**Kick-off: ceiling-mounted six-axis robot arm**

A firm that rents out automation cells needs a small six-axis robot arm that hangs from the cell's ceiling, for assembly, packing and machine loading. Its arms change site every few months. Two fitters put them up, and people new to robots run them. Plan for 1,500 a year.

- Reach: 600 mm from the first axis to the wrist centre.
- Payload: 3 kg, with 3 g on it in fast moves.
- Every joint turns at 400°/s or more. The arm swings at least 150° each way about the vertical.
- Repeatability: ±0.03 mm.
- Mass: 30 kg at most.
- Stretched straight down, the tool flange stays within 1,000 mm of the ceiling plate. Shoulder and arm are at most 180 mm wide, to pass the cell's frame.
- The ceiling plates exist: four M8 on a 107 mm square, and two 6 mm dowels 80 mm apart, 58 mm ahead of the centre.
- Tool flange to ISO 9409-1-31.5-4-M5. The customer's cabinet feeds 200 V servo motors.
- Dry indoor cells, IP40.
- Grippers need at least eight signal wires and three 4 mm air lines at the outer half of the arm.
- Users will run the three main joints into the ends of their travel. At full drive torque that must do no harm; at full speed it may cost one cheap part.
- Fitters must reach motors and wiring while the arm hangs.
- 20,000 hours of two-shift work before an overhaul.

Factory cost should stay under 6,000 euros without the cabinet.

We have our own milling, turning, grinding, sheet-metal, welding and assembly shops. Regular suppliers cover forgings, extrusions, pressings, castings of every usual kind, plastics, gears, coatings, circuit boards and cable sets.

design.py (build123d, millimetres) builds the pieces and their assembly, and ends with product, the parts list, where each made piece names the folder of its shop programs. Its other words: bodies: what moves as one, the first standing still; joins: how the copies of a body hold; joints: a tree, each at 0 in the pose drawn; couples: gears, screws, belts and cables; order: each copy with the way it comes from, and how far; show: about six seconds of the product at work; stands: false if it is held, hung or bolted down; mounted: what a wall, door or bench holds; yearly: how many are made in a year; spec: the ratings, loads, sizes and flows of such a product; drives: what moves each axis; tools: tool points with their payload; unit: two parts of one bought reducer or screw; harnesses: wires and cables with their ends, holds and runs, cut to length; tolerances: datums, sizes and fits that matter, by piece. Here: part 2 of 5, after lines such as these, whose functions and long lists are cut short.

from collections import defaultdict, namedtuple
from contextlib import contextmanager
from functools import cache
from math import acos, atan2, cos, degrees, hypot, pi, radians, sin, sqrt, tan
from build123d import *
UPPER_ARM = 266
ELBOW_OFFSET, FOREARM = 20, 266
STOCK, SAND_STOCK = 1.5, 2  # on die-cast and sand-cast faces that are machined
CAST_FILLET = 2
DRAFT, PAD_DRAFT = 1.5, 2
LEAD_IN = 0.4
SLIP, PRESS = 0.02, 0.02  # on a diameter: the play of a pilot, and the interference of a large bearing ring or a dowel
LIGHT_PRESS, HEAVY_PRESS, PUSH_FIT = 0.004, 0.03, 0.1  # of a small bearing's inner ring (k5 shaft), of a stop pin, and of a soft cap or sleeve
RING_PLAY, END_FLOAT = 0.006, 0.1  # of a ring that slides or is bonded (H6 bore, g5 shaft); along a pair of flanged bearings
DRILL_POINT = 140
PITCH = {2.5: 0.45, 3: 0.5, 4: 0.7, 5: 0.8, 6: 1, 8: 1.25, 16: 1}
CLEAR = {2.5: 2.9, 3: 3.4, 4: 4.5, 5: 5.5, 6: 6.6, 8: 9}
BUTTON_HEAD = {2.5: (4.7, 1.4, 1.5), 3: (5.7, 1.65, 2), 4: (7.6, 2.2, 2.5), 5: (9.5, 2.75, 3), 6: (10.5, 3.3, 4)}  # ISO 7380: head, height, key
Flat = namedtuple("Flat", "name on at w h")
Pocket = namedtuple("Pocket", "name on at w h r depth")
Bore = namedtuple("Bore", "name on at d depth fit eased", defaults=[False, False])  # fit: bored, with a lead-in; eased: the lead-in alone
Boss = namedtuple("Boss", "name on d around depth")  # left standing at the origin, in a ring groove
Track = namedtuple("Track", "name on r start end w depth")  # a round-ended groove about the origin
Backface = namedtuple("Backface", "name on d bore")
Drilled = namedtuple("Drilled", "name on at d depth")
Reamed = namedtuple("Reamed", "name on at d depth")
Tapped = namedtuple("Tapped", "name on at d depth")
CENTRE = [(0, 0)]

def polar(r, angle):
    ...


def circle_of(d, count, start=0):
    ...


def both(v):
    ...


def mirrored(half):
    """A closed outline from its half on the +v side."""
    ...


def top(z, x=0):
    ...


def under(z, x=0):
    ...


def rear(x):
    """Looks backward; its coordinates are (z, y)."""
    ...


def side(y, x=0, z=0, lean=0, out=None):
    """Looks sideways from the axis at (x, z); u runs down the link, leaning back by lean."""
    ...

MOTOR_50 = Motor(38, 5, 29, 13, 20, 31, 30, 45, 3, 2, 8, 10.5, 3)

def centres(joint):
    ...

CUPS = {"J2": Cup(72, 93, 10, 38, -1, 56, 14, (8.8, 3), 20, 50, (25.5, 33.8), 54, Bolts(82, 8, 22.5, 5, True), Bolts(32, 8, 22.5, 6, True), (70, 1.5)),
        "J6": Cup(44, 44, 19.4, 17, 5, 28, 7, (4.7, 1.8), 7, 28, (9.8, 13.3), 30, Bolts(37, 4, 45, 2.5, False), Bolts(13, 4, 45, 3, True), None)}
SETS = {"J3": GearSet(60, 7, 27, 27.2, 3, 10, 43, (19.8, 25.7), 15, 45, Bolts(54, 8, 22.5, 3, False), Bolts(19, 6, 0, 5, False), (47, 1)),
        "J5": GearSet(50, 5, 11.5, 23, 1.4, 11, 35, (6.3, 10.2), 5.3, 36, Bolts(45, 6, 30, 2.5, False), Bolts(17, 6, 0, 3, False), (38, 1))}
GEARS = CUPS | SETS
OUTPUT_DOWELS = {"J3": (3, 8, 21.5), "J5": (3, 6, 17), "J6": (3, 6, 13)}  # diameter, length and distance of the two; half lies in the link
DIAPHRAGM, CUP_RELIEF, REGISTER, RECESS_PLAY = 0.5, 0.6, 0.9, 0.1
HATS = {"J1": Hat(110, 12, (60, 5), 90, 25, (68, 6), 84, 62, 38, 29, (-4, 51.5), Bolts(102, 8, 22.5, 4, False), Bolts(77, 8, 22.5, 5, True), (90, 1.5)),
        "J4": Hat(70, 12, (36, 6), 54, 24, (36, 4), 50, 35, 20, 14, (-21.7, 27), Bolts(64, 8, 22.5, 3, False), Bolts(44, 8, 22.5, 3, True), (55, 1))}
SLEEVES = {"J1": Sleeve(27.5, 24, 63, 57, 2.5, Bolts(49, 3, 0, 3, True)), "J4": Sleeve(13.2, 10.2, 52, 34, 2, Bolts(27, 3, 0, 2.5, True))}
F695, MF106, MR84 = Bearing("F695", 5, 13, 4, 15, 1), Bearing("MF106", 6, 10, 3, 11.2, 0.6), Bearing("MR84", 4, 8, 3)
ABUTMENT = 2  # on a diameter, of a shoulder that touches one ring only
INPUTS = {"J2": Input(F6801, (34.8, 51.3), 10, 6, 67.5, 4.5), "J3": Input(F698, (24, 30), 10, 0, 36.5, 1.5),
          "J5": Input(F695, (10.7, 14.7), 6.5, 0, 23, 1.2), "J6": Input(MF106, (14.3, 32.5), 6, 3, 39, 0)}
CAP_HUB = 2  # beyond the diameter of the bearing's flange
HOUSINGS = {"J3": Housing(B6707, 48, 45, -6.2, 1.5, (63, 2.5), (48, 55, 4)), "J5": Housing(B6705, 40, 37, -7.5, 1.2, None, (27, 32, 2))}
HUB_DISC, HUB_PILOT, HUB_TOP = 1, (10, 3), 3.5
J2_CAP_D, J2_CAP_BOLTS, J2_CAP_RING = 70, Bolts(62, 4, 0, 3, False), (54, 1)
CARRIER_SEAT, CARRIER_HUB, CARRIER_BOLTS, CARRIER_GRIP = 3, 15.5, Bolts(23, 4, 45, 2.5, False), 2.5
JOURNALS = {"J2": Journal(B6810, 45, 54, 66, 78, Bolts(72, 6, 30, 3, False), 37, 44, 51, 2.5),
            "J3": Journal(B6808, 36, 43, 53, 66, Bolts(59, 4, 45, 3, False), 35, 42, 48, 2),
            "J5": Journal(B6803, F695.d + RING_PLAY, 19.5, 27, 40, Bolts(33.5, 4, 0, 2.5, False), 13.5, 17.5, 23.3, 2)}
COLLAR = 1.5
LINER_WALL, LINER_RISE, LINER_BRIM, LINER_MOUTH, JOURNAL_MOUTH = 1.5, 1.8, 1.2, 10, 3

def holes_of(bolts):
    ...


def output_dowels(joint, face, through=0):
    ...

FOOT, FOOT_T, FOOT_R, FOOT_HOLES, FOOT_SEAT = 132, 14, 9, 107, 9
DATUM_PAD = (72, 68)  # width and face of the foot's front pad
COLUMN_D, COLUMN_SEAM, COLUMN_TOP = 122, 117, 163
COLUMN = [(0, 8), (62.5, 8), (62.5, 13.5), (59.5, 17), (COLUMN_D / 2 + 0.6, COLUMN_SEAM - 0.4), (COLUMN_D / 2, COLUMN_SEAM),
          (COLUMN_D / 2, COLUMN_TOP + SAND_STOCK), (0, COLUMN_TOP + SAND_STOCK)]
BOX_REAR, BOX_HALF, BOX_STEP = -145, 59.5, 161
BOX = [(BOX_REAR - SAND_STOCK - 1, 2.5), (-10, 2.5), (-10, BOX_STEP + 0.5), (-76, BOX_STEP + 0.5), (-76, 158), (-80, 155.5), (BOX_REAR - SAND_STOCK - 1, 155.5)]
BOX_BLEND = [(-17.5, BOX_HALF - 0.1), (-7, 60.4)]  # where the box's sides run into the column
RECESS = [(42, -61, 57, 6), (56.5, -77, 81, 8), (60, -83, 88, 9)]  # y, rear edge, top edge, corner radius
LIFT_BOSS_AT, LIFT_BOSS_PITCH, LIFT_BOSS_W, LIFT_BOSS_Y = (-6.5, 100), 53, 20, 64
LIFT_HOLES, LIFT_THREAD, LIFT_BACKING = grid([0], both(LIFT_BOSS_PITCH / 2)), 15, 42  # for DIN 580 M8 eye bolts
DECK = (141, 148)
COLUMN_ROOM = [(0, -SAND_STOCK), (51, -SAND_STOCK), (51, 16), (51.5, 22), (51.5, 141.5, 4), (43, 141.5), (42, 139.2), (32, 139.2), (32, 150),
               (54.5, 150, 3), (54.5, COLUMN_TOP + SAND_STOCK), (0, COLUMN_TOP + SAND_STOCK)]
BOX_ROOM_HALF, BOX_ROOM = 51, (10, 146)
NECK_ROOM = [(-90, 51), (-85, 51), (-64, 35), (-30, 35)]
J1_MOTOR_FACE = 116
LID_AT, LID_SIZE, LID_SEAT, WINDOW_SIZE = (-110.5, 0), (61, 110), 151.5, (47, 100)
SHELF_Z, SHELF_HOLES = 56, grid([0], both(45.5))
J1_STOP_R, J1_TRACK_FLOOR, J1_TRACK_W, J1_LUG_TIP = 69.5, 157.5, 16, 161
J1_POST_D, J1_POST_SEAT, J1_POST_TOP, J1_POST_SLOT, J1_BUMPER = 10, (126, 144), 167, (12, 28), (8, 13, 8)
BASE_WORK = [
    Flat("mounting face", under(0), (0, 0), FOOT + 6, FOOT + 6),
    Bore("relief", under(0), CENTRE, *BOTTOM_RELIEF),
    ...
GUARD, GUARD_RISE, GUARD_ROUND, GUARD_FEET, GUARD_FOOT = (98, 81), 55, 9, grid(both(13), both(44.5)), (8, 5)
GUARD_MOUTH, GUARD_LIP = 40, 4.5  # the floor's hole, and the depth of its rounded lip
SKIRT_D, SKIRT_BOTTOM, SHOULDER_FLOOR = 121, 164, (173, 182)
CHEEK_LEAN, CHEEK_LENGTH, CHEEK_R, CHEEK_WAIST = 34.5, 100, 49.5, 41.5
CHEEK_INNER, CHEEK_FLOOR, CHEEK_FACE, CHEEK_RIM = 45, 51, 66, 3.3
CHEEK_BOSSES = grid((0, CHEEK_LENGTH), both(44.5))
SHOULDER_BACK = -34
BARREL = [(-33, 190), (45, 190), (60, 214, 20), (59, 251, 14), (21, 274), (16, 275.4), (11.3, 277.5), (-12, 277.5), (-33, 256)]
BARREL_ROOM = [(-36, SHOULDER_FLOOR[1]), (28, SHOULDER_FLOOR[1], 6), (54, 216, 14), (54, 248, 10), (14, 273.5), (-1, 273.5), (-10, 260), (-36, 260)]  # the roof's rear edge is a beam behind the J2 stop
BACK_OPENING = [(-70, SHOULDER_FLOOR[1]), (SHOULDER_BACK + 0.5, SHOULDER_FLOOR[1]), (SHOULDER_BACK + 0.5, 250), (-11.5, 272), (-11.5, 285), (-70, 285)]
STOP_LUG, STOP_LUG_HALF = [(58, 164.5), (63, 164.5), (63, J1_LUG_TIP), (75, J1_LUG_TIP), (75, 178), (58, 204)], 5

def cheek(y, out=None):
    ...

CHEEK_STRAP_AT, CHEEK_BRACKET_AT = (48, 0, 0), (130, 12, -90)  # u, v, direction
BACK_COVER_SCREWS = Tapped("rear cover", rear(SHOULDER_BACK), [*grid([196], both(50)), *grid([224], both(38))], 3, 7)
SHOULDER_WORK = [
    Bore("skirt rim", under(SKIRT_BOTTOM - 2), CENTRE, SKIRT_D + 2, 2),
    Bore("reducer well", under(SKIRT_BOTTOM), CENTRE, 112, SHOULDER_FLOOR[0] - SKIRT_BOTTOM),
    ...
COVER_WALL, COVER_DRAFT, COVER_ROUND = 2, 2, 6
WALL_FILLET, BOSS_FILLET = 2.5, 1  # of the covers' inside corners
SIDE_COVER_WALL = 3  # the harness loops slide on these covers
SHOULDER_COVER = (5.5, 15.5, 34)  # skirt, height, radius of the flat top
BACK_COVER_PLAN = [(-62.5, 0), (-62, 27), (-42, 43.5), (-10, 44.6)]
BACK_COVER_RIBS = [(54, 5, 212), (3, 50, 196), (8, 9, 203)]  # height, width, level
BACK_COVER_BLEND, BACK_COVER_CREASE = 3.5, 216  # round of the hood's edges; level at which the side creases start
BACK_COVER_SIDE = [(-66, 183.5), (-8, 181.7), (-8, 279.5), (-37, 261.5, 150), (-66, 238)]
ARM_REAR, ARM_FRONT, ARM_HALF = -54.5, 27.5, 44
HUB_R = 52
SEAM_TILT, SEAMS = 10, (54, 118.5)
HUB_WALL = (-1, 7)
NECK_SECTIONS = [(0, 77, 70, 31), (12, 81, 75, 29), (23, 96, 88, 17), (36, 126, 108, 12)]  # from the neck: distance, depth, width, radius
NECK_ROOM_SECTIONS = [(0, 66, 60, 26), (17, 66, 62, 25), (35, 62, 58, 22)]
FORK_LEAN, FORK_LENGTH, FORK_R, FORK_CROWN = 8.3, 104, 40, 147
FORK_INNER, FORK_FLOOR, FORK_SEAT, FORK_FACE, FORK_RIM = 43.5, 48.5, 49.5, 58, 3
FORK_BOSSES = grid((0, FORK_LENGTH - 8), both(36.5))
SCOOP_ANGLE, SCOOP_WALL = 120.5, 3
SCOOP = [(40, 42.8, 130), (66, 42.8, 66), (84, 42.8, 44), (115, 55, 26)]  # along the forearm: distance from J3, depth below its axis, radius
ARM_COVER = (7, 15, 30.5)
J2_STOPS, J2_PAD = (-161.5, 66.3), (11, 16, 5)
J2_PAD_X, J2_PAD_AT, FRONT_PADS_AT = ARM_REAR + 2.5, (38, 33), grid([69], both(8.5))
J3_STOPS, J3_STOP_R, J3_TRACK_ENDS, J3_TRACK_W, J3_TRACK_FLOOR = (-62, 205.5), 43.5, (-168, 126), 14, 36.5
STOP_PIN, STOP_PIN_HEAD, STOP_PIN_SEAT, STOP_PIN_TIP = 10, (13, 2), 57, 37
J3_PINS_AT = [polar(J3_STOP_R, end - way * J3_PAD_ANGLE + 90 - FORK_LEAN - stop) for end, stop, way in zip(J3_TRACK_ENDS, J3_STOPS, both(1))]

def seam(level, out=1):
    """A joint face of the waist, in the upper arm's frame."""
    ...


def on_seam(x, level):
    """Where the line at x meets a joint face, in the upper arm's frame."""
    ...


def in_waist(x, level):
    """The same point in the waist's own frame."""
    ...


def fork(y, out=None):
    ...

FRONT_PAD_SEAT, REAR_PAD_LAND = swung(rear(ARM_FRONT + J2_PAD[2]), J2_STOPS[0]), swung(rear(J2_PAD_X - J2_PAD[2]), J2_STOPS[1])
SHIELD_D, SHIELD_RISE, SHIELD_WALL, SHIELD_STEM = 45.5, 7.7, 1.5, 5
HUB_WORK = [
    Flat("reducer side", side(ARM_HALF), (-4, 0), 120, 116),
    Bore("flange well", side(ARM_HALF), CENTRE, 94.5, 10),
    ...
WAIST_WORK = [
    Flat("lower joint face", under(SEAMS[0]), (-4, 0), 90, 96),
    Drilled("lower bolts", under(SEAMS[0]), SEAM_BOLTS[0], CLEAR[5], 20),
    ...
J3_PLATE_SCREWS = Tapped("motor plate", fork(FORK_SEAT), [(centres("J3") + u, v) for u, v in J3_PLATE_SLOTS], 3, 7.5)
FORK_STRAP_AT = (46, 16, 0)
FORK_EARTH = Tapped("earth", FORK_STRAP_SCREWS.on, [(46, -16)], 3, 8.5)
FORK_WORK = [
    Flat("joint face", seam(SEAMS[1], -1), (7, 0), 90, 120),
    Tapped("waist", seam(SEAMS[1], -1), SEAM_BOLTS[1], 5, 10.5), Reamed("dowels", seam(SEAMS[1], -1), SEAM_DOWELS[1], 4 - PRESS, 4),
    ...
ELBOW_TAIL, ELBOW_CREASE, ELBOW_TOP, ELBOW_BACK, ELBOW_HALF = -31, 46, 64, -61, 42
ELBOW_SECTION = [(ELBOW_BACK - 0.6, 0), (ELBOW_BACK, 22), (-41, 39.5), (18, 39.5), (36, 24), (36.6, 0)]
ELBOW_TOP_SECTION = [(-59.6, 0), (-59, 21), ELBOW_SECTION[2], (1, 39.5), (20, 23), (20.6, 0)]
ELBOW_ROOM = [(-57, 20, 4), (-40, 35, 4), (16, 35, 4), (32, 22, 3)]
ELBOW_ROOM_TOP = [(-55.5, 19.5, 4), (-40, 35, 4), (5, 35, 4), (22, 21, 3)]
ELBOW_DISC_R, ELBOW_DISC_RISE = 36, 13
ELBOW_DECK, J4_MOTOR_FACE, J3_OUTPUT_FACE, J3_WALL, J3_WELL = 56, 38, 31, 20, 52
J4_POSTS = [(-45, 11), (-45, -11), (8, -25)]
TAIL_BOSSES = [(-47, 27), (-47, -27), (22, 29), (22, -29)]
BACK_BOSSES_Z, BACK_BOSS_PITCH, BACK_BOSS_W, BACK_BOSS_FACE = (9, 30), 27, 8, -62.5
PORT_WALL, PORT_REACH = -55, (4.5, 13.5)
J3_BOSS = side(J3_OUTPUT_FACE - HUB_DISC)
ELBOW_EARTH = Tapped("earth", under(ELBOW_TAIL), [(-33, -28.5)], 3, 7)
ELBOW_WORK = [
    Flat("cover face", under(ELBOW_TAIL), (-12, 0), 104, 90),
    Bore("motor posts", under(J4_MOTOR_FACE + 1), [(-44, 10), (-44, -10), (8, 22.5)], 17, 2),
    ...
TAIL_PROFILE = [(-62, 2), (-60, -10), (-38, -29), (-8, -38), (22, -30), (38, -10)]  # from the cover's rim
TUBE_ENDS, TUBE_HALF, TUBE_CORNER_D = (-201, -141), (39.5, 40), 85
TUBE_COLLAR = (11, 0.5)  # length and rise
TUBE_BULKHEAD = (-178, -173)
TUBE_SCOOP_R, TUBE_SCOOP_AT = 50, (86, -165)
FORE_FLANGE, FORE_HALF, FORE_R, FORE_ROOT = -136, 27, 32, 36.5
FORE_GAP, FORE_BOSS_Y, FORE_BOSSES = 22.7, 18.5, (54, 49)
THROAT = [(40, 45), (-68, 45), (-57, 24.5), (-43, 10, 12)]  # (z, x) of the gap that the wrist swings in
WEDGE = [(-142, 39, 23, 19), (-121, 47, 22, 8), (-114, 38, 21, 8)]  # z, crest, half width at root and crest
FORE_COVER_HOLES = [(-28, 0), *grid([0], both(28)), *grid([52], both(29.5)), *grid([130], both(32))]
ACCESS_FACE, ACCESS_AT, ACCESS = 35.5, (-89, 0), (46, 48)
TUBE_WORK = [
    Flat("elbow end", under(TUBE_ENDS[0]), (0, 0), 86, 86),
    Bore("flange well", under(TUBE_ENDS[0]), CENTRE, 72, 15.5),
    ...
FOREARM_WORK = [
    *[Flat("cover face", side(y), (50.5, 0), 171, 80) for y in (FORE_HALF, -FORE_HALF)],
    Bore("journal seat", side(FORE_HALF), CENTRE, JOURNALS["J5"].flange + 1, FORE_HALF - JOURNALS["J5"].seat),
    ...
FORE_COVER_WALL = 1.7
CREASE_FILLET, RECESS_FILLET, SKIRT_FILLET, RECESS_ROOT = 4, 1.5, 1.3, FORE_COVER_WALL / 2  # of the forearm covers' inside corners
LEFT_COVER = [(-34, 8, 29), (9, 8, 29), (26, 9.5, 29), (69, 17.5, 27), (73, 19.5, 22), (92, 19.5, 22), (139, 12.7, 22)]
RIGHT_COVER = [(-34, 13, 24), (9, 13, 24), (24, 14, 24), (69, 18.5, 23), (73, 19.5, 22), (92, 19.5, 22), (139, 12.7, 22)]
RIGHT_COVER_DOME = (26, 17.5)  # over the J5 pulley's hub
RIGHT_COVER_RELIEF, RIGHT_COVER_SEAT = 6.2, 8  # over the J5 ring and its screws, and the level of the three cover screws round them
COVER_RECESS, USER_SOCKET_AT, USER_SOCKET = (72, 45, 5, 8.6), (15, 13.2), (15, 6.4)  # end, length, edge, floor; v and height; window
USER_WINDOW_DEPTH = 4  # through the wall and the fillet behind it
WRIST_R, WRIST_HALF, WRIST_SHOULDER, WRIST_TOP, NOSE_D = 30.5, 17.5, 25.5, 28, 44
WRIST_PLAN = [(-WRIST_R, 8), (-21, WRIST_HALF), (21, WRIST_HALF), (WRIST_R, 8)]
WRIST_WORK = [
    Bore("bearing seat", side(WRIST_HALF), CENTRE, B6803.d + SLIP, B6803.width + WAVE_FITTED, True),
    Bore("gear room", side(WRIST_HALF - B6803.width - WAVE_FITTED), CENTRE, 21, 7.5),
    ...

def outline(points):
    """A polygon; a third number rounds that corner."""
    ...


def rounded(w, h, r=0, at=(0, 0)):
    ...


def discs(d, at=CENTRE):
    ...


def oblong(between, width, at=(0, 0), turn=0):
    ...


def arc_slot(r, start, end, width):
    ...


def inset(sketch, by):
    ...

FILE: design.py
def raised(sketch, on, height, taper=0, mode=Mode.ADD):
    """Extrudes a sketch from a plane; a negative height goes into it."""
    return extrude(on * sketch, abs(height), dir=on.z_dir * (1 if height > 0 else -1), taper=taper, mode=mode)


def sunk(sketch, on, depth):
    raised(sketch, on, -depth, mode=Mode.SUBTRACT)


def turned(profile, on=Plane.XY, mode=Mode.ADD):
    """Revolves (r, z) points about the plane's normal."""
    revolve(on * (Plane.XZ * outline(profile)), Axis(on.origin, on.z_dir), mode=mode)


def across(sketch, y0, y1, mode=Mode.ADD):
    """Extrudes an (x, z) sketch from y0 to y1."""
    raised(sketch, Plane.XZ.offset(-y1), y1 - y0, mode=mode)


def softened(sketch, y0, y1):
    """A core like across(), with its ends rounded to leave fillets in the casting."""
    with BuildPart() as part:
        across(sketch, y0, y1)
        ends = part.faces().sort_by(Axis.Y)
        fillet(ends[0].edges() + ends[-1].edges(), CAST_FILLET)
    return part.part


def drafted(sketch, half):
    """An (x, z) sketch drawn out to both sides of the parting plane y = 0."""
    with BuildPart() as part:
        raised(sketch, Plane.XZ, half, DRAFT)
        mirror(about=Plane.XZ)
    return part.part


def drill_depth(hole):
    if isinstance(hole, Tapped):
        return hole.depth + 2 * PITCH[hole.d]
    return hole.depth + (0.6 if isinstance(hole, Reamed) else 0)


def drill_size(hole):
    if isinstance(hole, Tapped):
        return round(hole.d - PITCH[hole.d], 2)
    return round(hole.d - 0.2, 1) if isinstance(hole, Reamed) else hole.d


def point_length(d):
    return d / 2 / tan(radians(DRILL_POINT / 2))


def cutter(feature):
    """What one machined feature takes away: above z = 0 for a face, below its mouth at z = 0 for the others."""
    with BuildPart() as tool:
        if isinstance(feature, Flat):
            raised(rounded(feature.w, feature.h, at=feature.at), Plane.XY, 2 * STOCK + 1)
        elif isinstance(feature, Backface):
            raised(discs(feature.d), Plane.XY, STOCK + 0.5)
        elif isinstance(feature, Pocket):
            raised(rounded(feature.w, feature.h, feature.r), Plane.XY, -feature.depth)
        elif isinstance(feature, Track):
            raised(arc_slot(feature.r, feature.start, feature.end, feature.w), Plane.XY, -feature.depth)
        elif isinstance(feature, Bore):
            r = feature.d / 2
            mouth = [(r + LEAD_IN, 0), (r, -LEAD_IN)] if feature.fit or feature.eased else [(r, 0)]
            turned([(0, 0), *mouth, (r, -feature.depth), (0, -feature.depth)])
        elif isinstance(feature, Boss):
            r, wall = feature.d / 2, feature.around / 2
            turned([(r - LEAD_IN, 0), (wall, 0), (wall, -feature.depth), (r, -feature.depth), (r, -LEAD_IN)])
        else:
            r, core, deep = feature.d / 2, drill_size(feature) / 2, drill_depth(feature)
            beyond = [(core, -feature.depth), (core, -deep)] if core < r else []
            turned([(0, 0), (r, 0), (r, -feature.depth), *beyond, (0, -deep - point_length(2 * core))])
    return tool.part


def machine(features):
    """Faces first, then tracks, pockets, bores and bosses, then holes."""
    for kinds in ((Flat, Backface), (Track,), (Pocket, Bore), (Boss,), (Drilled, Reamed, Tapped)):
        tools = [(feature, cutter(feature)) for feature in features if isinstance(feature, kinds)]
        if tools:
            add([feature.on.location * Pos(*spot) * tool for feature, tool in tools for spot in (CENTRE if kinds[0] in (Flat, Track, Boss) else feature.at)], mode=Mode.SUBTRACT)


# ================================================================ castings
@cache
def base_body():
    with BuildPart() as body:
        add(drafted(outline(BOX), BOX_HALF))
        for way in both(1):
            loft([Plane.XZ.offset(way * y) * outline([(x, -10), (0, -10), (0, z), (x, z, r)]) for y, x, z, r in RECESS], ruled=True, mode=Mode.SUBTRACT)
        with BuildPart():
            add(drafted(rounded(FOOT + 3, FOOT_T + 4, at=(0, FOOT_T / 2 - 2)), FOOT / 2))
            raised(outline(mirrored([(-FOOT / 2 - 1.4, 0), (-FOOT / 2 + 0.4, FOOT / 2, FOOT_R), (FOOT / 2 - 0.4, FOOT / 2, FOOT_R), (FOOT / 2 + 1.4, 0)])),
                   top(-SAND_STOCK), 2 * FOOT_T, mode=Mode.INTERSECT)
        add(drafted(rounded(10, FOOT_T - 1, at=(DATUM_PAD[1] - 2.5, FOOT_T / 2 - 1.5)), DATUM_PAD[0] / 2))
        turned(COLUMN)
        raised(outline(mirrored(BOX_BLEND)), top(COLUMN_SEAM - 2), BOX_STEP - COLUMN_SEAM)
        for way in both(1):
            raised(oblong(LIFT_BOSS_PITCH, LIFT_BOSS_W + 1.5, turn=90), side(way * 50, *LIFT_BOSS_AT), LIFT_BOSS_Y + SAND_STOCK - 50, 2 * DRAFT)
    return body.part


@cache
def base_room():
    low, high = BOX_ROOM
    with BuildPart() as room:
        raised(rounded(high - low, 2 * BOX_ROOM_HALF, 10, ((low + high) / 2, 0)), rear(-86), -86 - BOX_REAR + SAND_STOCK + 1)
        raised(outline(mirrored(NECK_ROOM)), top(low), DECK[0] + 0.5 - low)
        raised(rounded(48, 94, 5, (DECK[0] + 0.5 - 24, 0)), rear(-20), 70)
        turned(COLUMN_ROOM)
        raised(rounded(WINDOW_SIZE[0] - 2 * SAND_STOCK, WINDOW_SIZE[1] - 2 * SAND_STOCK, 6, LID_AT), top(high - 10), 22)
        for way in both(1):
            sunk(rounded(38, 11, 3, (LID_AT[0], way * 43.5)), top(J1_MOTOR_FACE + SAND_STOCK), 4)
            sunk(rounded(42, 24, 4, (LID_AT[0], way * 49)), top(J1_MOTOR_FACE - 1), 8)
            sunk(oblong(20, 13, (0, way * (SHELF_HOLES[1][1] + 12.5)), 90), under(SHELF_Z + 1), 7)
            raised(discs(14, LIFT_HOLES), side(way * LIFT_BACKING, *LIFT_BOSS_AT), 12, mode=Mode.SUBTRACT)
        sunk(discs(7.5, SHELF_HOLES), under(SHELF_Z - SAND_STOCK), 4)
        sunk(rounded(20, 28, 6, (2 - J1_STOP_R, 0)), under(J1_POST_SEAT[0]), 20)
    return room.part


def casting(body, room, work):
    with BuildPart() as part:
        add(body)
        add(room, mode=Mode.SUBTRACT)
        machine(work)
    return part.part


def make_base():
    return casting(base_body(), base_room(), BASE_WORK)


def cheek_outline(less=0):
    """Two lobes joined by hollow flanks."""
    half = CHEEK_LENGTH / 2
    flank = (half ** 2 + CHEEK_WAIST ** 2 - CHEEK_R ** 2) / (2 * (CHEEK_R - CHEEK_WAIST))
    r = CHEEK_R - less
    u, v = polar(r, degrees(atan2(CHEEK_WAIST + flank, half)))
    with BuildSketch() as sketch:
        with BuildLine():
            ThreePointArc((u, v), (-r, 0), (u, -v))
            ThreePointArc((u, -v), (half, less - CHEEK_WAIST), (CHEEK_LENGTH - u, -v))
            ThreePointArc((CHEEK_LENGTH - u, -v), (CHEEK_LENGTH + r, 0), (CHEEK_LENGTH - u, v))
            ThreePointArc((CHEEK_LENGTH - u, v), (half, CHEEK_WAIST - less), (u, v))
        make_face()
    return sketch.sketch


def tray(rim, bosses, boss_d, depth):
    """The drafted hollow of a cheek, from its mouth at z = 0 along +z, with the cover's screw bosses left standing."""
    with BuildPart() as part:
        raised(rim, Plane.XY, depth, DRAFT)
        fillet(part.faces().sort_by(Axis.Z)[-1].edges(), CAST_FILLET - 0.4)
        for u, v in bosses:
            raised(oblong(8, boss_d, (u, v + 4 * v / abs(v)), 90), under(depth), depth, DRAFT, Mode.SUBTRACT)
    return part.part


@cache
def shoulder_body():
    mouth = CHEEK_FACE + STOCK
    with BuildPart() as body:
        turned([(0, SKIRT_BOTTOM - STOCK), (SKIRT_D / 2, SKIRT_BOTTOM - STOCK), (SKIRT_D / 2, 216), (50, 230), (0, 230)])
        across(outline(BARREL), *both(CHEEK_INNER + 1))
        across(outline(BACK_OPENING), *both(SKIRT_D), mode=Mode.SUBTRACT)
        add(drafted(outline(STOP_LUG), STOP_LUG_HALF))
        add(drafted(rounded(20, 22, 3, (SHOULDER_BACK + 9.5, 196)), 55))
        for way in both(1):
            raised(cheek_outline(), cheek(way * (CHEEK_INNER + 0.5)), mouth - CHEEK_INNER - 0.5, DRAFT)
            add(cheek(way * mouth, -way) * tray(cheek_outline(CHEEK_RIM + 0.3), CHEEK_BOSSES, 8.5, mouth - CHEEK_FLOOR - 1), mode=Mode.SUBTRACT)
        raised(discs(CUPS["J2"].flange - 1), cheek(CHEEK_INNER - 1), 2)
        raised(rounded(J2_PAD[0] + 2, J2_PAD[1] + 8, at=(J2_PAD_AT[0], J2_PAD_AT[1] + 1)), REAR_PAD_LAND, 4.5)
        raised(rounded(J2_PAD[0] + 5, 2 * J2_PAD[1] + 7, 3, (FRONT_PADS_AT[0][0], 0)), FRONT_PAD_SEAT.offset(1), -4)
        raised(rounded(10, 25, 3, CHEEK_STRAP_AT[:2]), cheek(-CHEEK_FLOOR), 4.5, 2 * DRAFT)
    return body.part


@cache
def shoulder_room():
    with BuildPart() as room:
        add(softened(outline(BARREL_ROOM), *both(CHEEK_INNER - 0.5)))
        for z, y in BACK_COVER_SCREWS.at[2:]:
            sunk(oblong(10, 9, (z, y + 5 * y / abs(y)), 90), rear(SHOULDER_BACK - 4), 13.5)
        raised(discs(HATS["J1"].flange_pilot[0] - 2 * STOCK), top(SKIRT_BOTTOM), 20)
        turned([(0, SKIRT_BOTTOM - STOCK), (54.5, SKIRT_BOTTOM - STOCK), (54.5, SHOULDER_FLOOR[0] - STOCK, CAST_FILLET), (0, SHOULDER_FLOOR[0] - STOCK)])
        raised(rounded(J2_PAD[0] + 1, 2 * J2_PAD[1] + 2, 2.5, (FRONT_PADS_AT[0][0], 0)), FRONT_PAD_SEAT, J2_PAD[2])
        raised(discs(CUPS["J2"].recess - 2 * STOCK), cheek(CHEEK_FLOOR + 1), -10)
        raised(discs(JOURNALS["J2"].pilot - 2 * STOCK), cheek(-CHEEK_FLOOR - 1), -10)
        raised(rounded(58, 57, 12, (centres("J2") + 0.5, 0)), cheek(CHEEK_FLOOR + 1), -10)
        with BuildSketch(cheek(-CHEEK_FLOOR - 1)):
            add(discs(82, [(CHEEK_LENGTH + 1.5, 0)]))
            add(rounded(20, 90, at=(centres("J2") - 42, 0)), mode=Mode.SUBTRACT)
            add(rounded(30, 30, 3, (CHEEK_BRACKET_AT[0] + 3.5, CHEEK_BRACKET_AT[1] + 11)), mode=Mode.SUBTRACT)
        extrude(amount=-10)
    return room.part


@cache
def shoulder_pads():
    with BuildPart() as pads:
        raised(discs(8, BACK_COVER_SCREWS.at), rear(SHOULDER_BACK + 2), 3)
    return pads.part


def make_shoulder():
    with BuildPart() as part:
        add(shoulder_body())
        add(shoulder_room(), mode=Mode.SUBTRACT)
        add(shoulder_pads())
        machine(SHOULDER_WORK)
    return part.part


@cache
def hub_body():
    back, ahead = on_seam(ARM_REAR, SEAMS[0] + STOCK + 1), on_seam(ARM_FRONT - 1, SEAMS[0] + STOCK + 1)
    touch = [polar(HUB_R, degrees(atan2(z, x) + way * acos(HUB_R / hypot(x, z)))) for (x, z), way in ((back, 1), (ahead, -1))]
    with BuildSketch() as profile:
        with BuildLine():
            Polyline(touch[1], ahead, back, touch[0])
            ThreePointArc(touch[0], (0, -HUB_R), touch[1])
        make_face()
    return drafted(profile.sketch, ARM_HALF + STOCK)


@cache
def hub_room():
    mouth = ARM_HALF + STOCK
    with BuildPart() as room:
        turned([(0, HUB_WALL[1] + STOCK), (39, HUB_WALL[1] + STOCK, 3), (45, 16, 3), (46, mouth), (0, mouth)], side(0, out=1))
        turned([(0, STOCK - HUB_WALL[0]), (22, STOCK - HUB_WALL[0]), (25, -1), (46, -1, 4), (46, 32, 4), (28, 32), (28, 37), (31, 37), (31, mouth), (0, mouth)], side(0, out=-1))
        raised(rounded(46, 24, 9, (-4, -16)), seam(30), SEAMS[0] - 30 + 4)
    return room.part


def make_arm_hub():
    return casting(hub_body(), hub_room(), HUB_WORK)


def crowned(w, h, r):
    """A rounded rectangle whose ends lean away from the parting line."""
    lean = h / 4 * tan(radians(DRAFT + 1))
    return outline(mirrored([(-w / 2 - lean / 2, 0), (1.5 * lean - w / 2, h / 2, r), (w / 2 - 1.5 * lean, h / 2, r), (w / 2 + lean / 2, 0)]))


def hourglass(sections, section, ruled=False):
    neck, middle = sum(SEAMS) / 2, (ARM_REAR + ARM_FRONT) / 2
    rows = [(-t, *rest) for t, *rest in sections[:0:-1]] + sections
    with BuildPart() as part:
        loft([top(neck + t, in_waist(middle, neck + t)[0]) * section(w, h, r) for t, w, h, r in rows], ruled=ruled)
    return part.part


@cache
def waist_body():
    low, high = SEAMS[0] - STOCK - 1, SEAMS[1] + STOCK + 1
    with BuildPart() as body:
        add(drafted(outline([in_waist(ARM_REAR, low), in_waist(ARM_FRONT, low), in_waist(ARM_FRONT, high), in_waist(ARM_REAR, high)]), ARM_HALF))
        add(hourglass(NECK_SECTIONS, crowned), mode=Mode.INTERSECT)
    return body.part


@cache
def waist_room():
    return hourglass(NECK_ROOM_SECTIONS, rounded, True)


def make_arm_waist():
    return casting(waist_body(), waist_room(), WAIST_WORK)


def scoop(more=0):
    """The room that elbow and forearm take when they are folded right back."""
    forearm = Pos(0, 0, UPPER_ARM) * Rot(0, -SCOOP_ANGLE, 0) * Pos(-ELBOW_OFFSET)
    with BuildPart() as part:
        for along, deep, wide in SCOOP:
            with BuildSketch(Plane(forearm).offset(along)):
                with Locations((wide - deep, 0)):
                    Circle(wide + more)
        loft(ruled=True)
    return part.part


def crown_outline(less, level):
    back, ahead = ARM_REAR + less, ARM_FRONT - less
    with BuildSketch() as sketch:
        with BuildLine():
            Polyline((back, FORK_CROWN), on_seam(back, level), on_seam(ahead, level), (ahead, FORK_CROWN))
            ThreePointArc((ahead, FORK_CROWN), ((back + ahead) / 2, FORK_CROWN + (ahead - back) / 2), (back, FORK_CROWN))
        make_face()
    return sketch.sketch


def fork_outline(less=0):
    return oblong(FORK_LENGTH, 2 * (FORK_R - less), (FORK_LENGTH / 2, 0))


@cache
def fork_body():
    mouth = FORK_FACE + STOCK
    with BuildPart() as body:
        add(drafted(crown_outline(0, SEAMS[1] - STOCK - 1), ARM_HALF))
        add(scoop(), mode=Mode.SUBTRACT)
        for way in both(1):
            raised(fork_outline(), fork(way * FORK_INNER), mouth - FORK_INNER, DRAFT)
            add(fork(way * mouth, -way) * tray(fork_outline(FORK_RIM + 0.3), FORK_BOSSES, 7, mouth - FORK_FLOOR), mode=Mode.SUBTRACT)
        raised(discs(HOUSINGS["J3"].rim[0]), fork(FORK_FLOOR), 2.5, 2 * DRAFT)
        raised(discs(9, J3_PLATE_SCREWS.at), fork(FORK_FLOOR), 2.5, 2 * DRAFT)
        for spot in J3_PINS_AT:
            raised(discs(2 * STOP_PIN, [spot]), fork(FORK_FLOOR), STOP_PIN_SEAT + STOCK - FORK_FLOOR, 2 * DRAFT)
        raised(discs(10, FORK_EARTH.at), fork(-FORK_FLOOR), 3.5, 2 * DRAFT)
        raised(rounded(10, 25, 3, FORK_STRAP_AT[:2]), fork(-FORK_FLOOR), 3.5, 2 * DRAFT)
        raised(discs(JOURNALS["J3"].flange), fork(-FORK_FLOOR), 1, 2 * DRAFT)
    return body.part


@cache
def fork_room():
    with BuildPart() as room:
        add(softened(crown_outline(5, SEAMS[1] + 13), *both(38.5)))
        with BuildPart():
            raised(discs(68, [(FORK_LENGTH + 1, 0)]), fork(-FORK_FLOOR), -22)
            across(crown_outline(5, SEAMS[1] + 6), -FORK_FACE, 0, Mode.INTERSECT)
        add(scoop(SCOOP_WALL), mode=Mode.SUBTRACT)
        raised(rounded(66, 58, 16, (8, 0)), seam(SEAMS[1] - 4), 20)
        raised(rounded(40, 38.5, 5, (centres("J3") - 0.5, 0)), fork(FORK_FLOOR), -12)
        raised(rounded(44, 43, 6, (centres("J3"), 0)), fork(38.5), -20)
        raised(discs(HOUSINGS["J3"].d - 2 * STOCK), fork(FORK_FLOOR + 2.5), -12)
        raised(discs(JOURNALS["J3"].pilot - 2 * STOCK), fork(-FORK_FLOOR - 1), -12)
    return room.part


def make_arm_fork():
    return casting(fork_body(), fork_room(), FORK_WORK)


@cache
def elbow_body():
    section = outline(mirrored(ELBOW_SECTION))
    with BuildPart() as body:
        raised(section, top(ELBOW_TAIL - STOCK), ELBOW_CREASE - ELBOW_TAIL + STOCK)
        loft([top(ELBOW_CREASE) * section, top(ELBOW_TOP + STOCK) * outline(mirrored(ELBOW_TOP_SECTION))], ruled=True)
        add(drafted(oblong(ELBOW_DISC_RISE, 2 * ELBOW_DISC_R + 2, (-1.5, ELBOW_DISC_RISE / 2), 90), ELBOW_HALF + STOCK))
        split(bisect_by=top(ELBOW_TAIL - STOCK))
        raised(arc_slot(J3_STOP_R, J3_TRACK_ENDS[1], J3_TRACK_ENDS[0] + 360, J3_TRACK_W - 1), side(J3_TRACK_FLOOR), ELBOW_HALF + STOCK - J3_TRACK_FLOOR, DRAFT)
        back = rear(ELBOW_BACK + 0.5)
        for z in BACK_BOSSES_Z:
            raised(oblong(BACK_BOSS_PITCH, BACK_BOSS_W + 1, (z, 0), 90), back, 3, 10)
        raised(oblong(36, 7, (16, 0)), back, 3, 10)
        raised(rounded(22, 40, 5, (-11, 0)), back, 3, 10)
    return body.part


@cache
def elbow_room():
    section = outline(mirrored(ELBOW_ROOM))
    mouth = ELBOW_HALF + STOCK
    with BuildPart() as room:
        raised(section, top(ELBOW_TAIL - STOCK), ELBOW_CREASE - 1 - ELBOW_TAIL + STOCK)
        loft([top(ELBOW_CREASE - 1) * section, top(ELBOW_DECK) * outline(mirrored(ELBOW_ROOM_TOP))], ruled=True)
        raised(oblong(20, J3_WELL + 9, (10, 0)), side(J3_WALL), 20, mode=Mode.SUBTRACT)
        raised(discs(60), side(-31.5), 10, mode=Mode.SUBTRACT)
        raised(discs(2 * J3_STOP_R + J3_TRACK_W + 8), side(J3_TRACK_FLOOR - 4), 8, mode=Mode.SUBTRACT)
        for x, y in [*TAIL_BOSSES, *[(u, -v) for u, v in ELBOW_EARTH.at]]:
            sunk(oblong(8, 8, (x, y + 4 * y / abs(y)), 90), top(ELBOW_TAIL + 11), 14)
        raised(discs(9, J4_POSTS), top(J4_MOTOR_FACE + MOTOR_50.plate - STOCK), 20, mode=Mode.SUBTRACT)
        raised(rounded(20, 20, 4, (-11, 7)), rear(PORT_WALL), 4, mode=Mode.SUBTRACT)
        raised(discs(HATS["J4"].flange_pilot[0] - 2 * STOCK), top(ELBOW_DECK - 1, -ELBOW_OFFSET), ELBOW_TOP + STOCK - ELBOW_DECK + 1)
        turned([(0, 30), (22, 30), (22, 35), (24.5, 35), (24.5, mouth), (0, mouth)], side(0, out=-1))
        floor, well = J3_BOSS.origin.Y + STOCK, J3_WELL / 2 - STOCK
        turned([(0, floor), (well - 0.7, floor, CAST_FILLET), (well, mouth), (0, mouth)], side(0, out=1))
    return room.part


def make_elbow():
    return casting(elbow_body(), elbow_room(), ELBOW_WORK)


def tube_section(more=0.0):
    deep, wide = [half + more for half in TUBE_HALF]
    with BuildSketch() as sketch:
        add(outline(mirrored([(-deep, 0), (1 - deep, wide), (deep - 1, wide), (deep, 0)])))
        Circle(TUBE_CORNER_D / 2 + more, mode=Mode.INTERSECT)
    return sketch.sketch


@cache
def tube_body():
    with BuildPart() as body:
        raised(tube_section(), top(TUBE_ENDS[0] - STOCK), TUBE_ENDS[1] - TUBE_ENDS[0] + 2 * STOCK)
        raised(tube_section(TUBE_COLLAR[1]), top(TUBE_ENDS[1] + STOCK), -TUBE_COLLAR[0] - STOCK)
        turned([(0, -45), (TUBE_SCOOP_R + 1.2, -45), (TUBE_SCOOP_R, 0), (TUBE_SCOOP_R + 1.2, 45), (0, 45)], side(0, *TUBE_SCOOP_AT, out=1), Mode.SUBTRACT)
    return body.part


@cache
def tube_room():
    (low, high), (seat, back) = TUBE_ENDS, TUBE_BULKHEAD
    with BuildPart() as room:
        turned([(0, low - STOCK), (34.5, low - STOCK), (34.5, low + 14, 3), (30, seat - STOCK, 2), (16.5, seat - STOCK), (16.5, back + STOCK), (32, back + STOCK, 3),
                (32, high - 19), (28, high - 13), (28, high + STOCK), (0, high + STOCK)])
    return room.part


def make_forearm_tube():
    return casting(tube_body(), tube_room(), TUBE_WORK)


def forearm_outline(r, root, length):
    """Round at the wrist axis, widening along u."""
    with BuildSketch() as sketch:
        with BuildLine():
            u, v = polar(r, degrees(atan2(root, length) + acos(r / hypot(root, length))))
            Polyline((u, -v), (length, -root), (length, root), (u, v))
            ThreePointArc((u, v), (-r, 0), (u, -v))
        make_face()
    return sketch.sketch


@cache
def forearm_body():
    with BuildPart() as body:
        add(drafted(Rot(0, 0, -90) * forearm_outline(FORE_R, FORE_ROOT, 2 - FORE_FLANGE), FORE_HALF + STOCK))
        raised(tube_section(), top(TUBE_ENDS[1] - STOCK), FORE_FLANGE - TUBE_ENDS[1] + STOCK)
        loft([top(z) * outline(mirrored([(33, root), (crest - 0.4, tip), (crest, 0)])) for z, crest, root, tip in WEDGE], ruled=True)
        add(drafted(rounded(8, ACCESS[0] + 1, at=(ACCESS_FACE + STOCK - 4, ACCESS_AT[0])), ACCESS[1] / 2))
    return body.part

@cache
def forearm_gap():
    with BuildPart() as gap:
        across(outline([(x, z, *r) for z, x, *r in mirrored(THROAT)]), *both(FORE_GAP))
        for y, d in zip(both(FORE_BOSS_Y), FORE_BOSSES):
            raised(discs(d), side(y), 10, mode=Mode.SUBTRACT)
    return gap.part


@cache
def forearm_room():
    mouth = FORE_HALF + STOCK
    with BuildPart() as room:
        across(outline([(-20, -135), (20, -135), (20, -57), (15.5, -53), (-15.5, -53), (-20, -57)]), *both(mouth))
        add(softened(outline([(-27, -135), (27, -135), (31.5, -123), (30, -66), (19, -57.5), (-19, -57.5), (-30, -66), (-31.5, -123)]), -17.5, 15))
        across(rounded(22, 29, 3, (-20.5, -113.5)), 0, mouth)
        across(outline([(8, -89), (30, -89, 3), (30, -66), (19, -57.5), (8, -57.5)]), -mouth, 0)
        raised(rounded(56, 22, 6, (0, 5)), top(TUBE_ENDS[1] - STOCK), 12)
        add(forearm_gap())
        across(discs(HOUSINGS["J5"].d - 2 * STOCK), -mouth, 0)
        across(discs(JOURNALS["J5"].pilot - 2 * STOCK), 0, mouth)
    return room.part


def make_forearm():
    return casting(forearm_body(), forearm_room(), FOREARM_WORK)


def wrist_profile():
    with BuildSketch() as sketch:
        Circle(WRIST_R)
        add(rounded(2 * WRIST_R, WRIST_SHOULDER, at=(0, WRIST_SHOULDER / 2)))
        add(rounded(2 * WRIST_R, 20, at=(0, WRIST_SHOULDER + 10)), mode=Mode.SUBTRACT)
    return sketch.sketch


def make_wrist_housing():
    with BuildPart() as part:
        across(wrist_profile(), *both(WRIST_HALF))
        raised(outline(mirrored(WRIST_PLAN)), top(-WRIST_R - 1), 3 * WRIST_R, mode=Mode.INTERSECT)
        raised(discs(NOSE_D - 1), top(WRIST_SHOULDER), WRIST_TOP - WRIST_SHOULDER)
        raised(rounded(2 * WRIST_R + 2, 2 * WRIST_HALF), top(-WRIST_R - 1), 3 * WRIST_R, mode=Mode.INTERSECT)
        machine(WRIST_WORK)
    return part.part


# ================================================================ moulded covers
def screw_notches(spots, d, floor, height, less):
    """Drafted notches for the screw heads, open toward the rim: (u, v, direction). A cover's hollow goes round them."""
    drop = height + 1 - floor + (floor + 2 if less else 0)
    wide = d + 2 * less + 2 * (height + 1 - floor) * tan(radians(COVER_DRAFT))
    for u, v, way in spots:
        du, dv = polar(8, way)
        raised(oblong(16, wide, (u + du, -v - dv), -way), under(height + 1), drop, COVER_DRAFT, Mode.SUBTRACT)


def ridges(core):
    """The sharp edges of a cover's core that would leave a notch in the moulding: not those of its foot; those of an upright open end are for the caller to leave out."""
    sides = defaultdict(list)
    for face in core.faces():
        for edge in face.edges().filter_by(lambda edge: edge.length > 0.001):
            normal = face.normal_at(edge @ 0.5)
            if normal.Z > -0.3:
                sides[edge].append(normal)
    return ShapeList(edge for edge, (a, *others) in sides.items() for b in others if a.get_signed_angle(b, edge % 0.5) > 35)


def side_cover_skin(rim, crown, sizes, bosses, less):
    skirt, height, _ = sizes
    lean = tan(radians(COVER_DRAFT))
    with BuildPart() as skin:
        low = -1 if less else 0
        loft([top(low) * rim(0.5 + less + low * lean), top(skirt - less / 2) * rim(0.5 + less + skirt * lean), top(height - less) * crown], ruled=True)
        fillet(skin.faces().sort_by(Axis.Z)[-1].edges(), COVER_ROUND - less)
        screw_notches([(u, v, 90 * v / abs(v)) for u, v in bosses], 6.4, COVER_WALL, height, less)
    return skin.part


@cache
def shoulder_cover_skin(less=0):
    r = SHOULDER_COVER[2] - less / 3
    with BuildSketch() as crown:
        with BuildLine():
            ThreePointArc((0, r), (-r, 0), (0, -r))
            Line((0, -r), (CHEEK_LENGTH, -r))
            ThreePointArc((CHEEK_LENGTH, -r), (CHEEK_LENGTH + r, 0), (CHEEK_LENGTH, r))
            Line((CHEEK_LENGTH, r), (0, r))
        make_face()
    return side_cover_skin(cheek_outline, crown.sketch, SHOULDER_COVER, CHEEK_BOSSES, less)


@cache
def arm_cover_skin(less=0):
    return side_cover_skin(fork_outline, fork_outline(FORK_R - ARM_COVER[2] + less / 3), ARM_COVER, FORK_BOSSES, less)


def shell(skin, wall, holes, screw, seat=COVER_WALL):
    with BuildPart() as part:
        add(skin(0))
        add(skin(wall), mode=Mode.SUBTRACT)
        sunk(discs(CLEAR[screw], holes), top(seat), seat)
    return part.part


def make_shoulder_cover():
    return shell(shoulder_cover_skin, SIDE_COVER_WALL, CHEEK_BOSSES, 3)


def make_arm_cover():
    return shell(arm_cover_skin, SIDE_COVER_WALL, FORK_BOSSES, 3)


@cache
def rear_cover_parting(past=0):
    """All that lies on the shoulder's side of the rear cover's rim."""
    with BuildPart() as part:
        edge = [(SHOULDER_BACK, 100), (SHOULDER_BACK, 250.3), (-12, 272.3), (-12, 360)]
        across(outline([*[(x + past, z) for x, z in edge], (90, 360), (90, 100)]), -150, 150)
    return rear(SHOULDER_BACK).to_local_coords(part.part)


@cache
def rear_cover_skin(less=0):
    """Drawn on its rim: x up the shoulder, z backward."""
    with BuildPart() as hood:
        raised(inset(outline(mirrored([*BACK_COVER_PLAN[:3], (0, BACK_COVER_PLAN[3][1] + 0.3)])), less), top(170), 120)
        across(inset(outline([BACK_COVER_SIDE[0], (0, 181.5), (0, 284.5), *BACK_COVER_SIDE[3:]]), less), -60, 60, Mode.INTERSECT)
        brow = hood.edges().filter_by(lambda edge: edge.bounding_box().min.Z > BACK_COVER_CREASE and edge.center().X < -5)
        corners = hood.edges().filter_by(Axis.Z).filter_by_position(Axis.X, BACK_COVER_PLAN[2][0] - 5, SHOULDER_BACK)
        fillet(brow + corners, BACK_COVER_BLEND - less)
    with BuildPart() as skin:
        add(rear(SHOULDER_BACK).to_local_coords(hood.part))
        add(rear_cover_parting(1 if less else 0), mode=Mode.SUBTRACT)
        screw_notches([(z, y, 90 * y / abs(y)) for z, y in BACK_COVER_SCREWS.at[2:]], 6.4, COVER_WALL, 30, less)
        if less:
            fillet(ridges(skin), BOSS_FILLET)
        else:
            raised(rounded(20, 110, 3, (BACK_COVER_SCREWS.at[0][0], 0)), Plane.XY, COVER_WALL, COVER_DRAFT)
            ears = skin.faces().filter_by(Plane.XY).filter_by_position(Axis.Z, COVER_WALL - 0.1, COVER_WALL + 0.1).sort_by(Axis.X)[:2]
            fillet([min(ear.edges(), key=lambda edge: abs(edge.center().Y)) for ear in ears], BOSS_FILLET)
            for w, h, z in BACK_COVER_RIBS:
                raised(rounded(w, h, 1, (z, 0)), top(SHOULDER_BACK - BACK_COVER_PLAN[1][0] - 0.5), 1.7, 10)
            for way in both(1):
                loft([top(SHOULDER_BACK - x) * outline([(z + u, way * y + v) for u, v in circle_of(2.4, 4)])
                      for (x, y), z in zip([(x, y - 0.4) for x, y in BACK_COVER_PLAN[1:3]], (BACK_COVER_RIBS[1][2], BACK_COVER_CREASE))], ruled=True)
    return skin.part


def make_rear_cover():
    return shell(rear_cover_skin, COVER_WALL, BACK_COVER_SCREWS.at, 3)


@cache
def elbow_cover_skin(less=0):
    rim = pierced(outline(mirrored(ELBOW_SECTION[1:-1])), rounded(200, 20, at=(0, -J3_TRACK_FLOOR - 9.7)))  # one side lies under the stop pins
    with BuildSketch() as profile:
        with BuildLine():
            points = [(x, -z) for x, z in TAIL_PROFILE]
            ThreePointArc(*points[1:4])
            ThreePointArc(*points[3:6])
            Polyline(points[5], (points[5][0] + 2, -6), (points[0][0] - 2, -6), points[1])
        make_face()
    with BuildPart() as skin:
        raised(inset(rim, less), top(-1 if less else 0), 45, COVER_DRAFT)
        across(inset(profile.sketch, less), -50, 50, Mode.INTERSECT)
        if less:
            fillet(ridges(skin), WALL_FILLET)
        screw_notches([(x, y, (131 if x < 0 else 49) * y / abs(y)) for x, y in TAIL_BOSSES], 6.4, COVER_WALL, 38, less)
        if less:
            fillet(ridges(skin), BOSS_FILLET)
    return skin.part


def make_elbow_cover():
    return shell(elbow_cover_skin, COVER_WALL, TAIL_BOSSES, 3)


def forearm_cover_skin(rows, less, nose_seat=COVER_WALL, recess=None):
    def round_inside(radius):
        if less:
            fillet(ridges(skin).filter_by_position(Axis.X, -FORE_R, -FORE_FLANGE), radius)

    crease = [CREASE_FILLET] if less else []
    with BuildPart() as skin:
        loft([Plane.YZ.offset(u) * outline([(v, h, *r) for h, v, *r in mirrored([(high - less, flat - 0.4 * less, *crease), (high - less - 24, flat - 0.4 * less + 24)])])
              for u, high, flat in rows], ruled=True)
        if recess:
            add(recess, mode=Mode.SUBTRACT)
            round_inside(RECESS_FILLET)
        raised(forearm_outline(FORE_R - 0.7 - less, FORE_ROOT - 0.7 - less, -FORE_FLANGE - 0.4 + less), top(-1 if less else 0), 24, COVER_DRAFT, Mode.INTERSECT)
        round_inside(SKIRT_FILLET)
        ways = [180 if not v else (45 if u > 100 else 90) * v / abs(v) for u, v in FORE_COVER_HOLES]
        notches = [(*spot, way) for spot, way in zip(FORE_COVER_HOLES, ways)]
        screw_notches(notches[:3], 5.1, nose_seat, 20, less)
        screw_notches(notches[3:], 5.1, COVER_WALL, 20, less)
        round_inside(BOSS_FILLET)
    return skin.part


@cache
def left_cover_skin(less=0):
    end, length, edge, floor = COVER_RECESS
    with BuildPart() as recess:
        raised(rounded(length + 2 * less, 40 + 2 * less, 2 + less, (end - length / 2, -edge - 20)), under(floor + 14), 14 + less, COVER_DRAFT)
        fillet(recess.faces().sort_by(Axis.Z)[0].edges(), RECESS_ROOT + less)
    return forearm_cover_skin(LEFT_COVER, less, recess=recess.part)


@cache
def right_cover_skin(less=0):
    d, high = RIGHT_COVER_DOME
    with BuildPart() as skin:
        add(forearm_cover_skin(RIGHT_COVER, less, RIGHT_COVER_SEAT))
        if less:
            raised(discs(SETS["J5"].flange + 1), top(-1), RIGHT_COVER_RELIEF + 1, 1)
        turned([(0, high - less - 5), (d / 2 + 3 - 0.4 * less, high - less - 5), (d / 2 - 2 - 0.4 * less, high - less, 4 - less), (0, high - less)])
        fillet(skin.edges(Select.NEW), BOSS_FILLET + less)
    return skin.part


def user_socket_face():
    return Plane((COVER_RECESS[0] - 0.5, *USER_SOCKET_AT), (0, 1, 0), (-1, 0, 0))


def make_left_forearm_cover():
    with BuildPart() as part:
        add(shell(left_cover_skin, FORE_COVER_WALL, FORE_COVER_HOLES, 2.5))
        sunk(rounded(*USER_SOCKET), user_socket_face(), USER_WINDOW_DEPTH)
    return part.part


def make_right_forearm_cover():
    return shell(right_cover_skin, FORE_COVER_WALL, FORE_COVER_HOLES, 2.5, RIGHT_COVER_SEAT)


def guard_ears():
    for u, v in GUARD_FEET:
        raised(oblong(8, GUARD_FOOT[0], (u, v - 4 * v / abs(v)), 90), Plane.XY, COVER_WALL, COVER_DRAFT)


@cache
def cable_guard_skin(less=0):
    long, wide = GUARD
    with BuildPart() as skin:
        raised(oblong(long - wide, wide - 2 * less), Plane.XY, GUARD_RISE - less, COVER_DRAFT)
        fillet(skin.faces().sort_by(Axis.Z)[-1].edges(), GUARD_ROUND - less)
        if not less:
            guard_ears()
    return skin.part


def make_cable_guard():
    with BuildPart() as part:
        add(cable_guard_skin())
        add(cable_guard_skin(COVER_WALL), mode=Mode.SUBTRACT)
        raised(discs(SLEEVES["J1"].d + 3), top(GUARD_RISE - COVER_WALL), COVER_WALL, COVER_DRAFT, Mode.SUBTRACT)
        raised(discs(CLEAR[3] + 0.2, GUARD_FEET), Plane.XY, COVER_WALL, 1, Mode.SUBTRACT)
    return part.part


@cache
def guard_floor_skin():
    """Drawn on the face that the coil lies on, with its legs toward +z."""
    (long, wide), (foot, tall) = GUARD, GUARD_FOOT
    with BuildPart() as skin:
        raised(oblong(long - wide, wide), Plane.XY, COVER_WALL, COVER_DRAFT)
        guard_ears()
        raised(discs(GUARD_MOUTH + 2 * COVER_WALL), Plane.XY, GUARD_LIP, COVER_DRAFT)
        raised(discs(foot - 1, GUARD_FEET), top(COVER_WALL), tall, COVER_DRAFT)
    return skin.part


def make_guard_floor():
    r = GUARD_MOUTH / 2
    with BuildPart() as part:
        add(guard_floor_skin())
        turned([(0, -1), (r + 6, -1), (r + 6, 0), (r + 0.2, 0, GUARD_LIP - 0.5), (r, GUARD_LIP), (0, GUARD_LIP)], mode=Mode.SUBTRACT)
        raised(discs(CLEAR[3] + 0.2, GUARD_FEET), Plane.XY, COVER_WALL + GUARD_FOOT[1], 1, Mode.SUBTRACT)
    return part.part


@cache
def screw_shield_skin(less=0):
    with BuildPart() as skin:
        raised(discs(SHIELD_D - 2 * less), Plane.XY, SHIELD_RISE - less, 1)
        if not less:
            fillet(skin.faces().sort_by(Axis.Z)[-1].edges(), SHIELD_WALL)
    return skin.part


def make_screw_shield():
    r, roof = CUPS["J2"].spigot / 2, SHIELD_RISE - SHIELD_WALL
    with BuildPart() as part:
        add(screw_shield_skin())
        add(screw_shield_skin(SHIELD_WALL), mode=Mode.SUBTRACT)
        turned([(r - 0.8, -SHIELD_STEM), (r - 0.2, -SHIELD_STEM), (r + PUSH_FIT, 1 - SHIELD_STEM), (r + 2 * PUSH_FIT, roof), (r - 1, roof)])
    return part.part


# ================================================================ turned pieces
Turned = namedtuple("Turned", "outside inside")  # (r, z) points with z rising; a third number rounds that corner


def stepped(steps, start, edge, way=-1):
    """(diameter, end) steps along z from start, with both ends chamfered, and a ramp up to each press seat."""
    points, z = [], start
    for d, end in steps:
        rise = d / 2 - points[-1][0] if points else 1
        if 0 < rise < 0.1:
            points[-1] = (points[-1][0], z - edge)
        points += [(d / 2, z + edge * (-0.1 < rise < 0)), (d / 2, end)]
        z = end
    (r0, z0), (r1, z1) = points[0], points[-1]
    return [(r0 + way * edge, z0), (r0, z0 + edge), *points[1:-1], (r1, z1 - edge), (r1 + way * edge, z1)]


def bored(d, start, end, edge=0.2):
    return stepped([(d, end)], start, edge, 1)


def lathe(profile):
    ends = [(0, profile.outside[0][1]), (0, profile.outside[-1][1])]
    turned(profile.outside + (profile.inside or ends)[::-1])


def ring(bore, d, z0, z1, mode=Mode.ADD):
    turned([(bore / 2, z0), (d / 2, z0), (d / 2, z1), (bore / 2, z1)], mode=mode)


def turned_piece(profile, work=()):
    with BuildPart() as part:
        lathe(profile)
        machine(work)
    return part.part


def cap_profile(joint):
    gear, shaft, seat = GEARS[joint], INPUTS[joint], cap_seat(joint)
    hub, end = shaft.bearing.flange + CAP_HUB, shaft.span[1] - shaft.bearing.flange_t - END_FLOAT * (joint in CUPS)
    start = min(shaft.span[0], cap_face(joint)) if joint in SETS else cap_face(joint)
    if joint == "J6":
        steps = [(gear.recess - SLIP, gear.length + CARRIER_SEAT), (CARRIER_HUB, end)]
    else:
        steps = [(hub, cap_face(joint))] * (start < cap_face(joint))
        steps += [(gear.recess - SLIP, seat), (J2_CAP_D if joint == "J2" else gear.flange - 0.2, seat + shaft.cap_t)]
        steps += [(hub, end)] * (end > seat + shaft.cap_t)
    return Turned(stepped(steps, start, 0.3), bored(cap_bore(joint), start, end))


def cap_bore(joint):
    """A pair of bearings slides in it; a single one is bonded, and holds the shaft both ways."""
    return INPUTS[joint].bearing.d + (SLIP if joint in SETS else RING_PLAY)


def cap_face(joint):
    """The end of the cap's pilot."""
    return SETS[joint].length - REGISTER if joint in SETS else INPUTS[joint].span[0] + INPUTS[joint].bearing.flange_t


def cap_seat(joint):
    return GEARS[joint].length + (CHEEK_FLOOR - CHEEK_INNER if joint == "J2" else 0)


def cap_work(joint):
    if joint == "J6":
        face, floor = cap_profile(joint).outside[0][1], CUPS[joint].length + CARRIER_SEAT - CARRIER_GRIP
        return [Bore("counterbores", under(face), holes_of(CARRIER_BOLTS), 5, floor - face), Drilled("screws", under(floor), holes_of(CARRIER_BOLTS), CLEAR[2.5], CARRIER_GRIP + 0.5)]
    bolts = J2_CAP_BOLTS if joint == "J2" else GEARS[joint].fixed
    face, deep = top(cap_seat(joint) + INPUTS[joint].cap_t), INPUTS[joint].cap_t + 0.5
    return [Drilled("screws", face, holes_of(bolts), CLEAR[bolts.d], deep)]


def make_bearing_cap(joint):
    return turned_piece(cap_profile(joint), cap_work(joint))


def housing_profile(joint):
    h, gear = HOUSINGS[joint], SETS[joint]
    seat = gear.length - gear.flange_t
    outside = [(h.d - SLIP, seat - h.flange_t), (h.rim[0], seat + h.rim[1]) if h.rim else (gear.flange - 0.2, seat)]
    inside = [(h.bearing.d + RING_PLAY, -HUB_DISC), (h.bearing.d - ABUTMENT, 0), (h.bore, seat)] + [(gear.flange, outside[1][1])] * bool(h.rim)
    return Turned(stepped(outside, h.tip, LEAD_IN), stepped(inside, h.tip, 0.3, 1))


def housing_work(joint):
    gear = SETS[joint]
    return [Drilled("screws", top(gear.length - gear.flange_t), holes_of(gear.fixed), CLEAR[gear.fixed.d], HOUSINGS[joint].flange_t + 0.5)]


def make_gear_housing(joint):
    return turned_piece(housing_profile(joint), housing_work(joint))


def output_hub_profile(joint):
    start = -HUB_DISC - HUB_PILOT[1]
    outside = [(HUB_PILOT[0] - SLIP, -HUB_DISC), (HOUSINGS[joint].bearing.bore + ABUTMENT, 0), (SETS[joint].spigot - SLIP, HUB_TOP)]
    return Turned(stepped(outside, start, 0.3), stepped([(MR84.d - 1, HUB_TOP - MR84.width), (MR84.d + RING_PLAY, HUB_TOP)], start, 0.2, 1))


def output_hub_work(joint):
    bolts, pins = SETS[joint].output, output_dowels(joint, top(0))
    return [Drilled("screws", top(0), holes_of(bolts), CLEAR[bolts.d], HUB_DISC + 0.5), Drilled("dowels", top(0), pins.at, OUTPUT_DOWELS[joint][0] + 0.2, HUB_DISC + 0.5)]


def make_output_hub(joint):
    return turned_piece(output_hub_profile(joint), output_hub_work(joint))


def journal_profile(joint):
    j = JOURNALS[joint]
    end, r = j.seat + j.flange_t, j.bore / 2
    press, mouth = (LIGHT_PRESS, 0.2) if joint == "J5" else (PRESS, JOURNAL_MOUTH)
    outside = [(j.bearing.bore + press, j.shoulder), (j.collar, j.shoulder + COLLAR), (j.pilot - SLIP, j.seat), (j.flange, end)]
    return Turned(stepped(outside, j.tip, LEAD_IN), [*bored(j.bore, j.tip, end)[:2], (r, end - mouth), (r + mouth, end)])


def journal_work(joint):
    j = JOURNALS[joint]
    return [Drilled("screws", top(j.seat + j.flange_t), holes_of(j.bolts), CLEAR[j.bolts.d], j.flange_t + 0.5)]


def make_journal(joint):
    return turned_piece(journal_profile(joint), journal_work(joint))


def liner_profile(joint):
    j = JOURNALS[joint]
    start, face, seat, bore = j.tip - 0.5, j.seat + j.flange_t, (j.bore + PUSH_FIT) / 2, j.bore / 2 - LINER_WALL
    heads, brim, end = (j.bolts.pcd - BUTTON_HEAD[j.bolts.d][0]) / 2 - 0.5, j.flange / 2 - 0.5, face + LINER_RISE + LINER_BRIM
    cone = JOURNAL_MOUTH - 0.3
    return Turned([(seat - 0.3, start), (seat, start + 0.8), (seat, face - cone), (seat + cone, face), (heads, face), (heads, face + LINER_RISE), (brim, face + LINER_RISE), (brim, end, 0.8)],
                  [(bore, start, 1), (bore, end, LINER_MOUTH)])


def make_journal_liner(joint):
    return turned_piece(liner_profile(joint))


def sleeve_profile(joint):
    s = SLEEVES[joint]
    return Turned(stepped([(s.d, 0), (s.flange, s.flange_t)], -s.length, 0.3), bored(s.bore, -s.length, s.flange_t, 0.7))


def sleeve_work(joint):
    s = SLEEVES[joint]
    return [Drilled("screws", top(s.flange_t), holes_of(s.bolts), CLEAR[s.bolts.d], s.flange_t + 0.5)]


def make_cable_sleeve(joint):
    return turned_piece(sleeve_profile(joint), sleeve_work(joint))
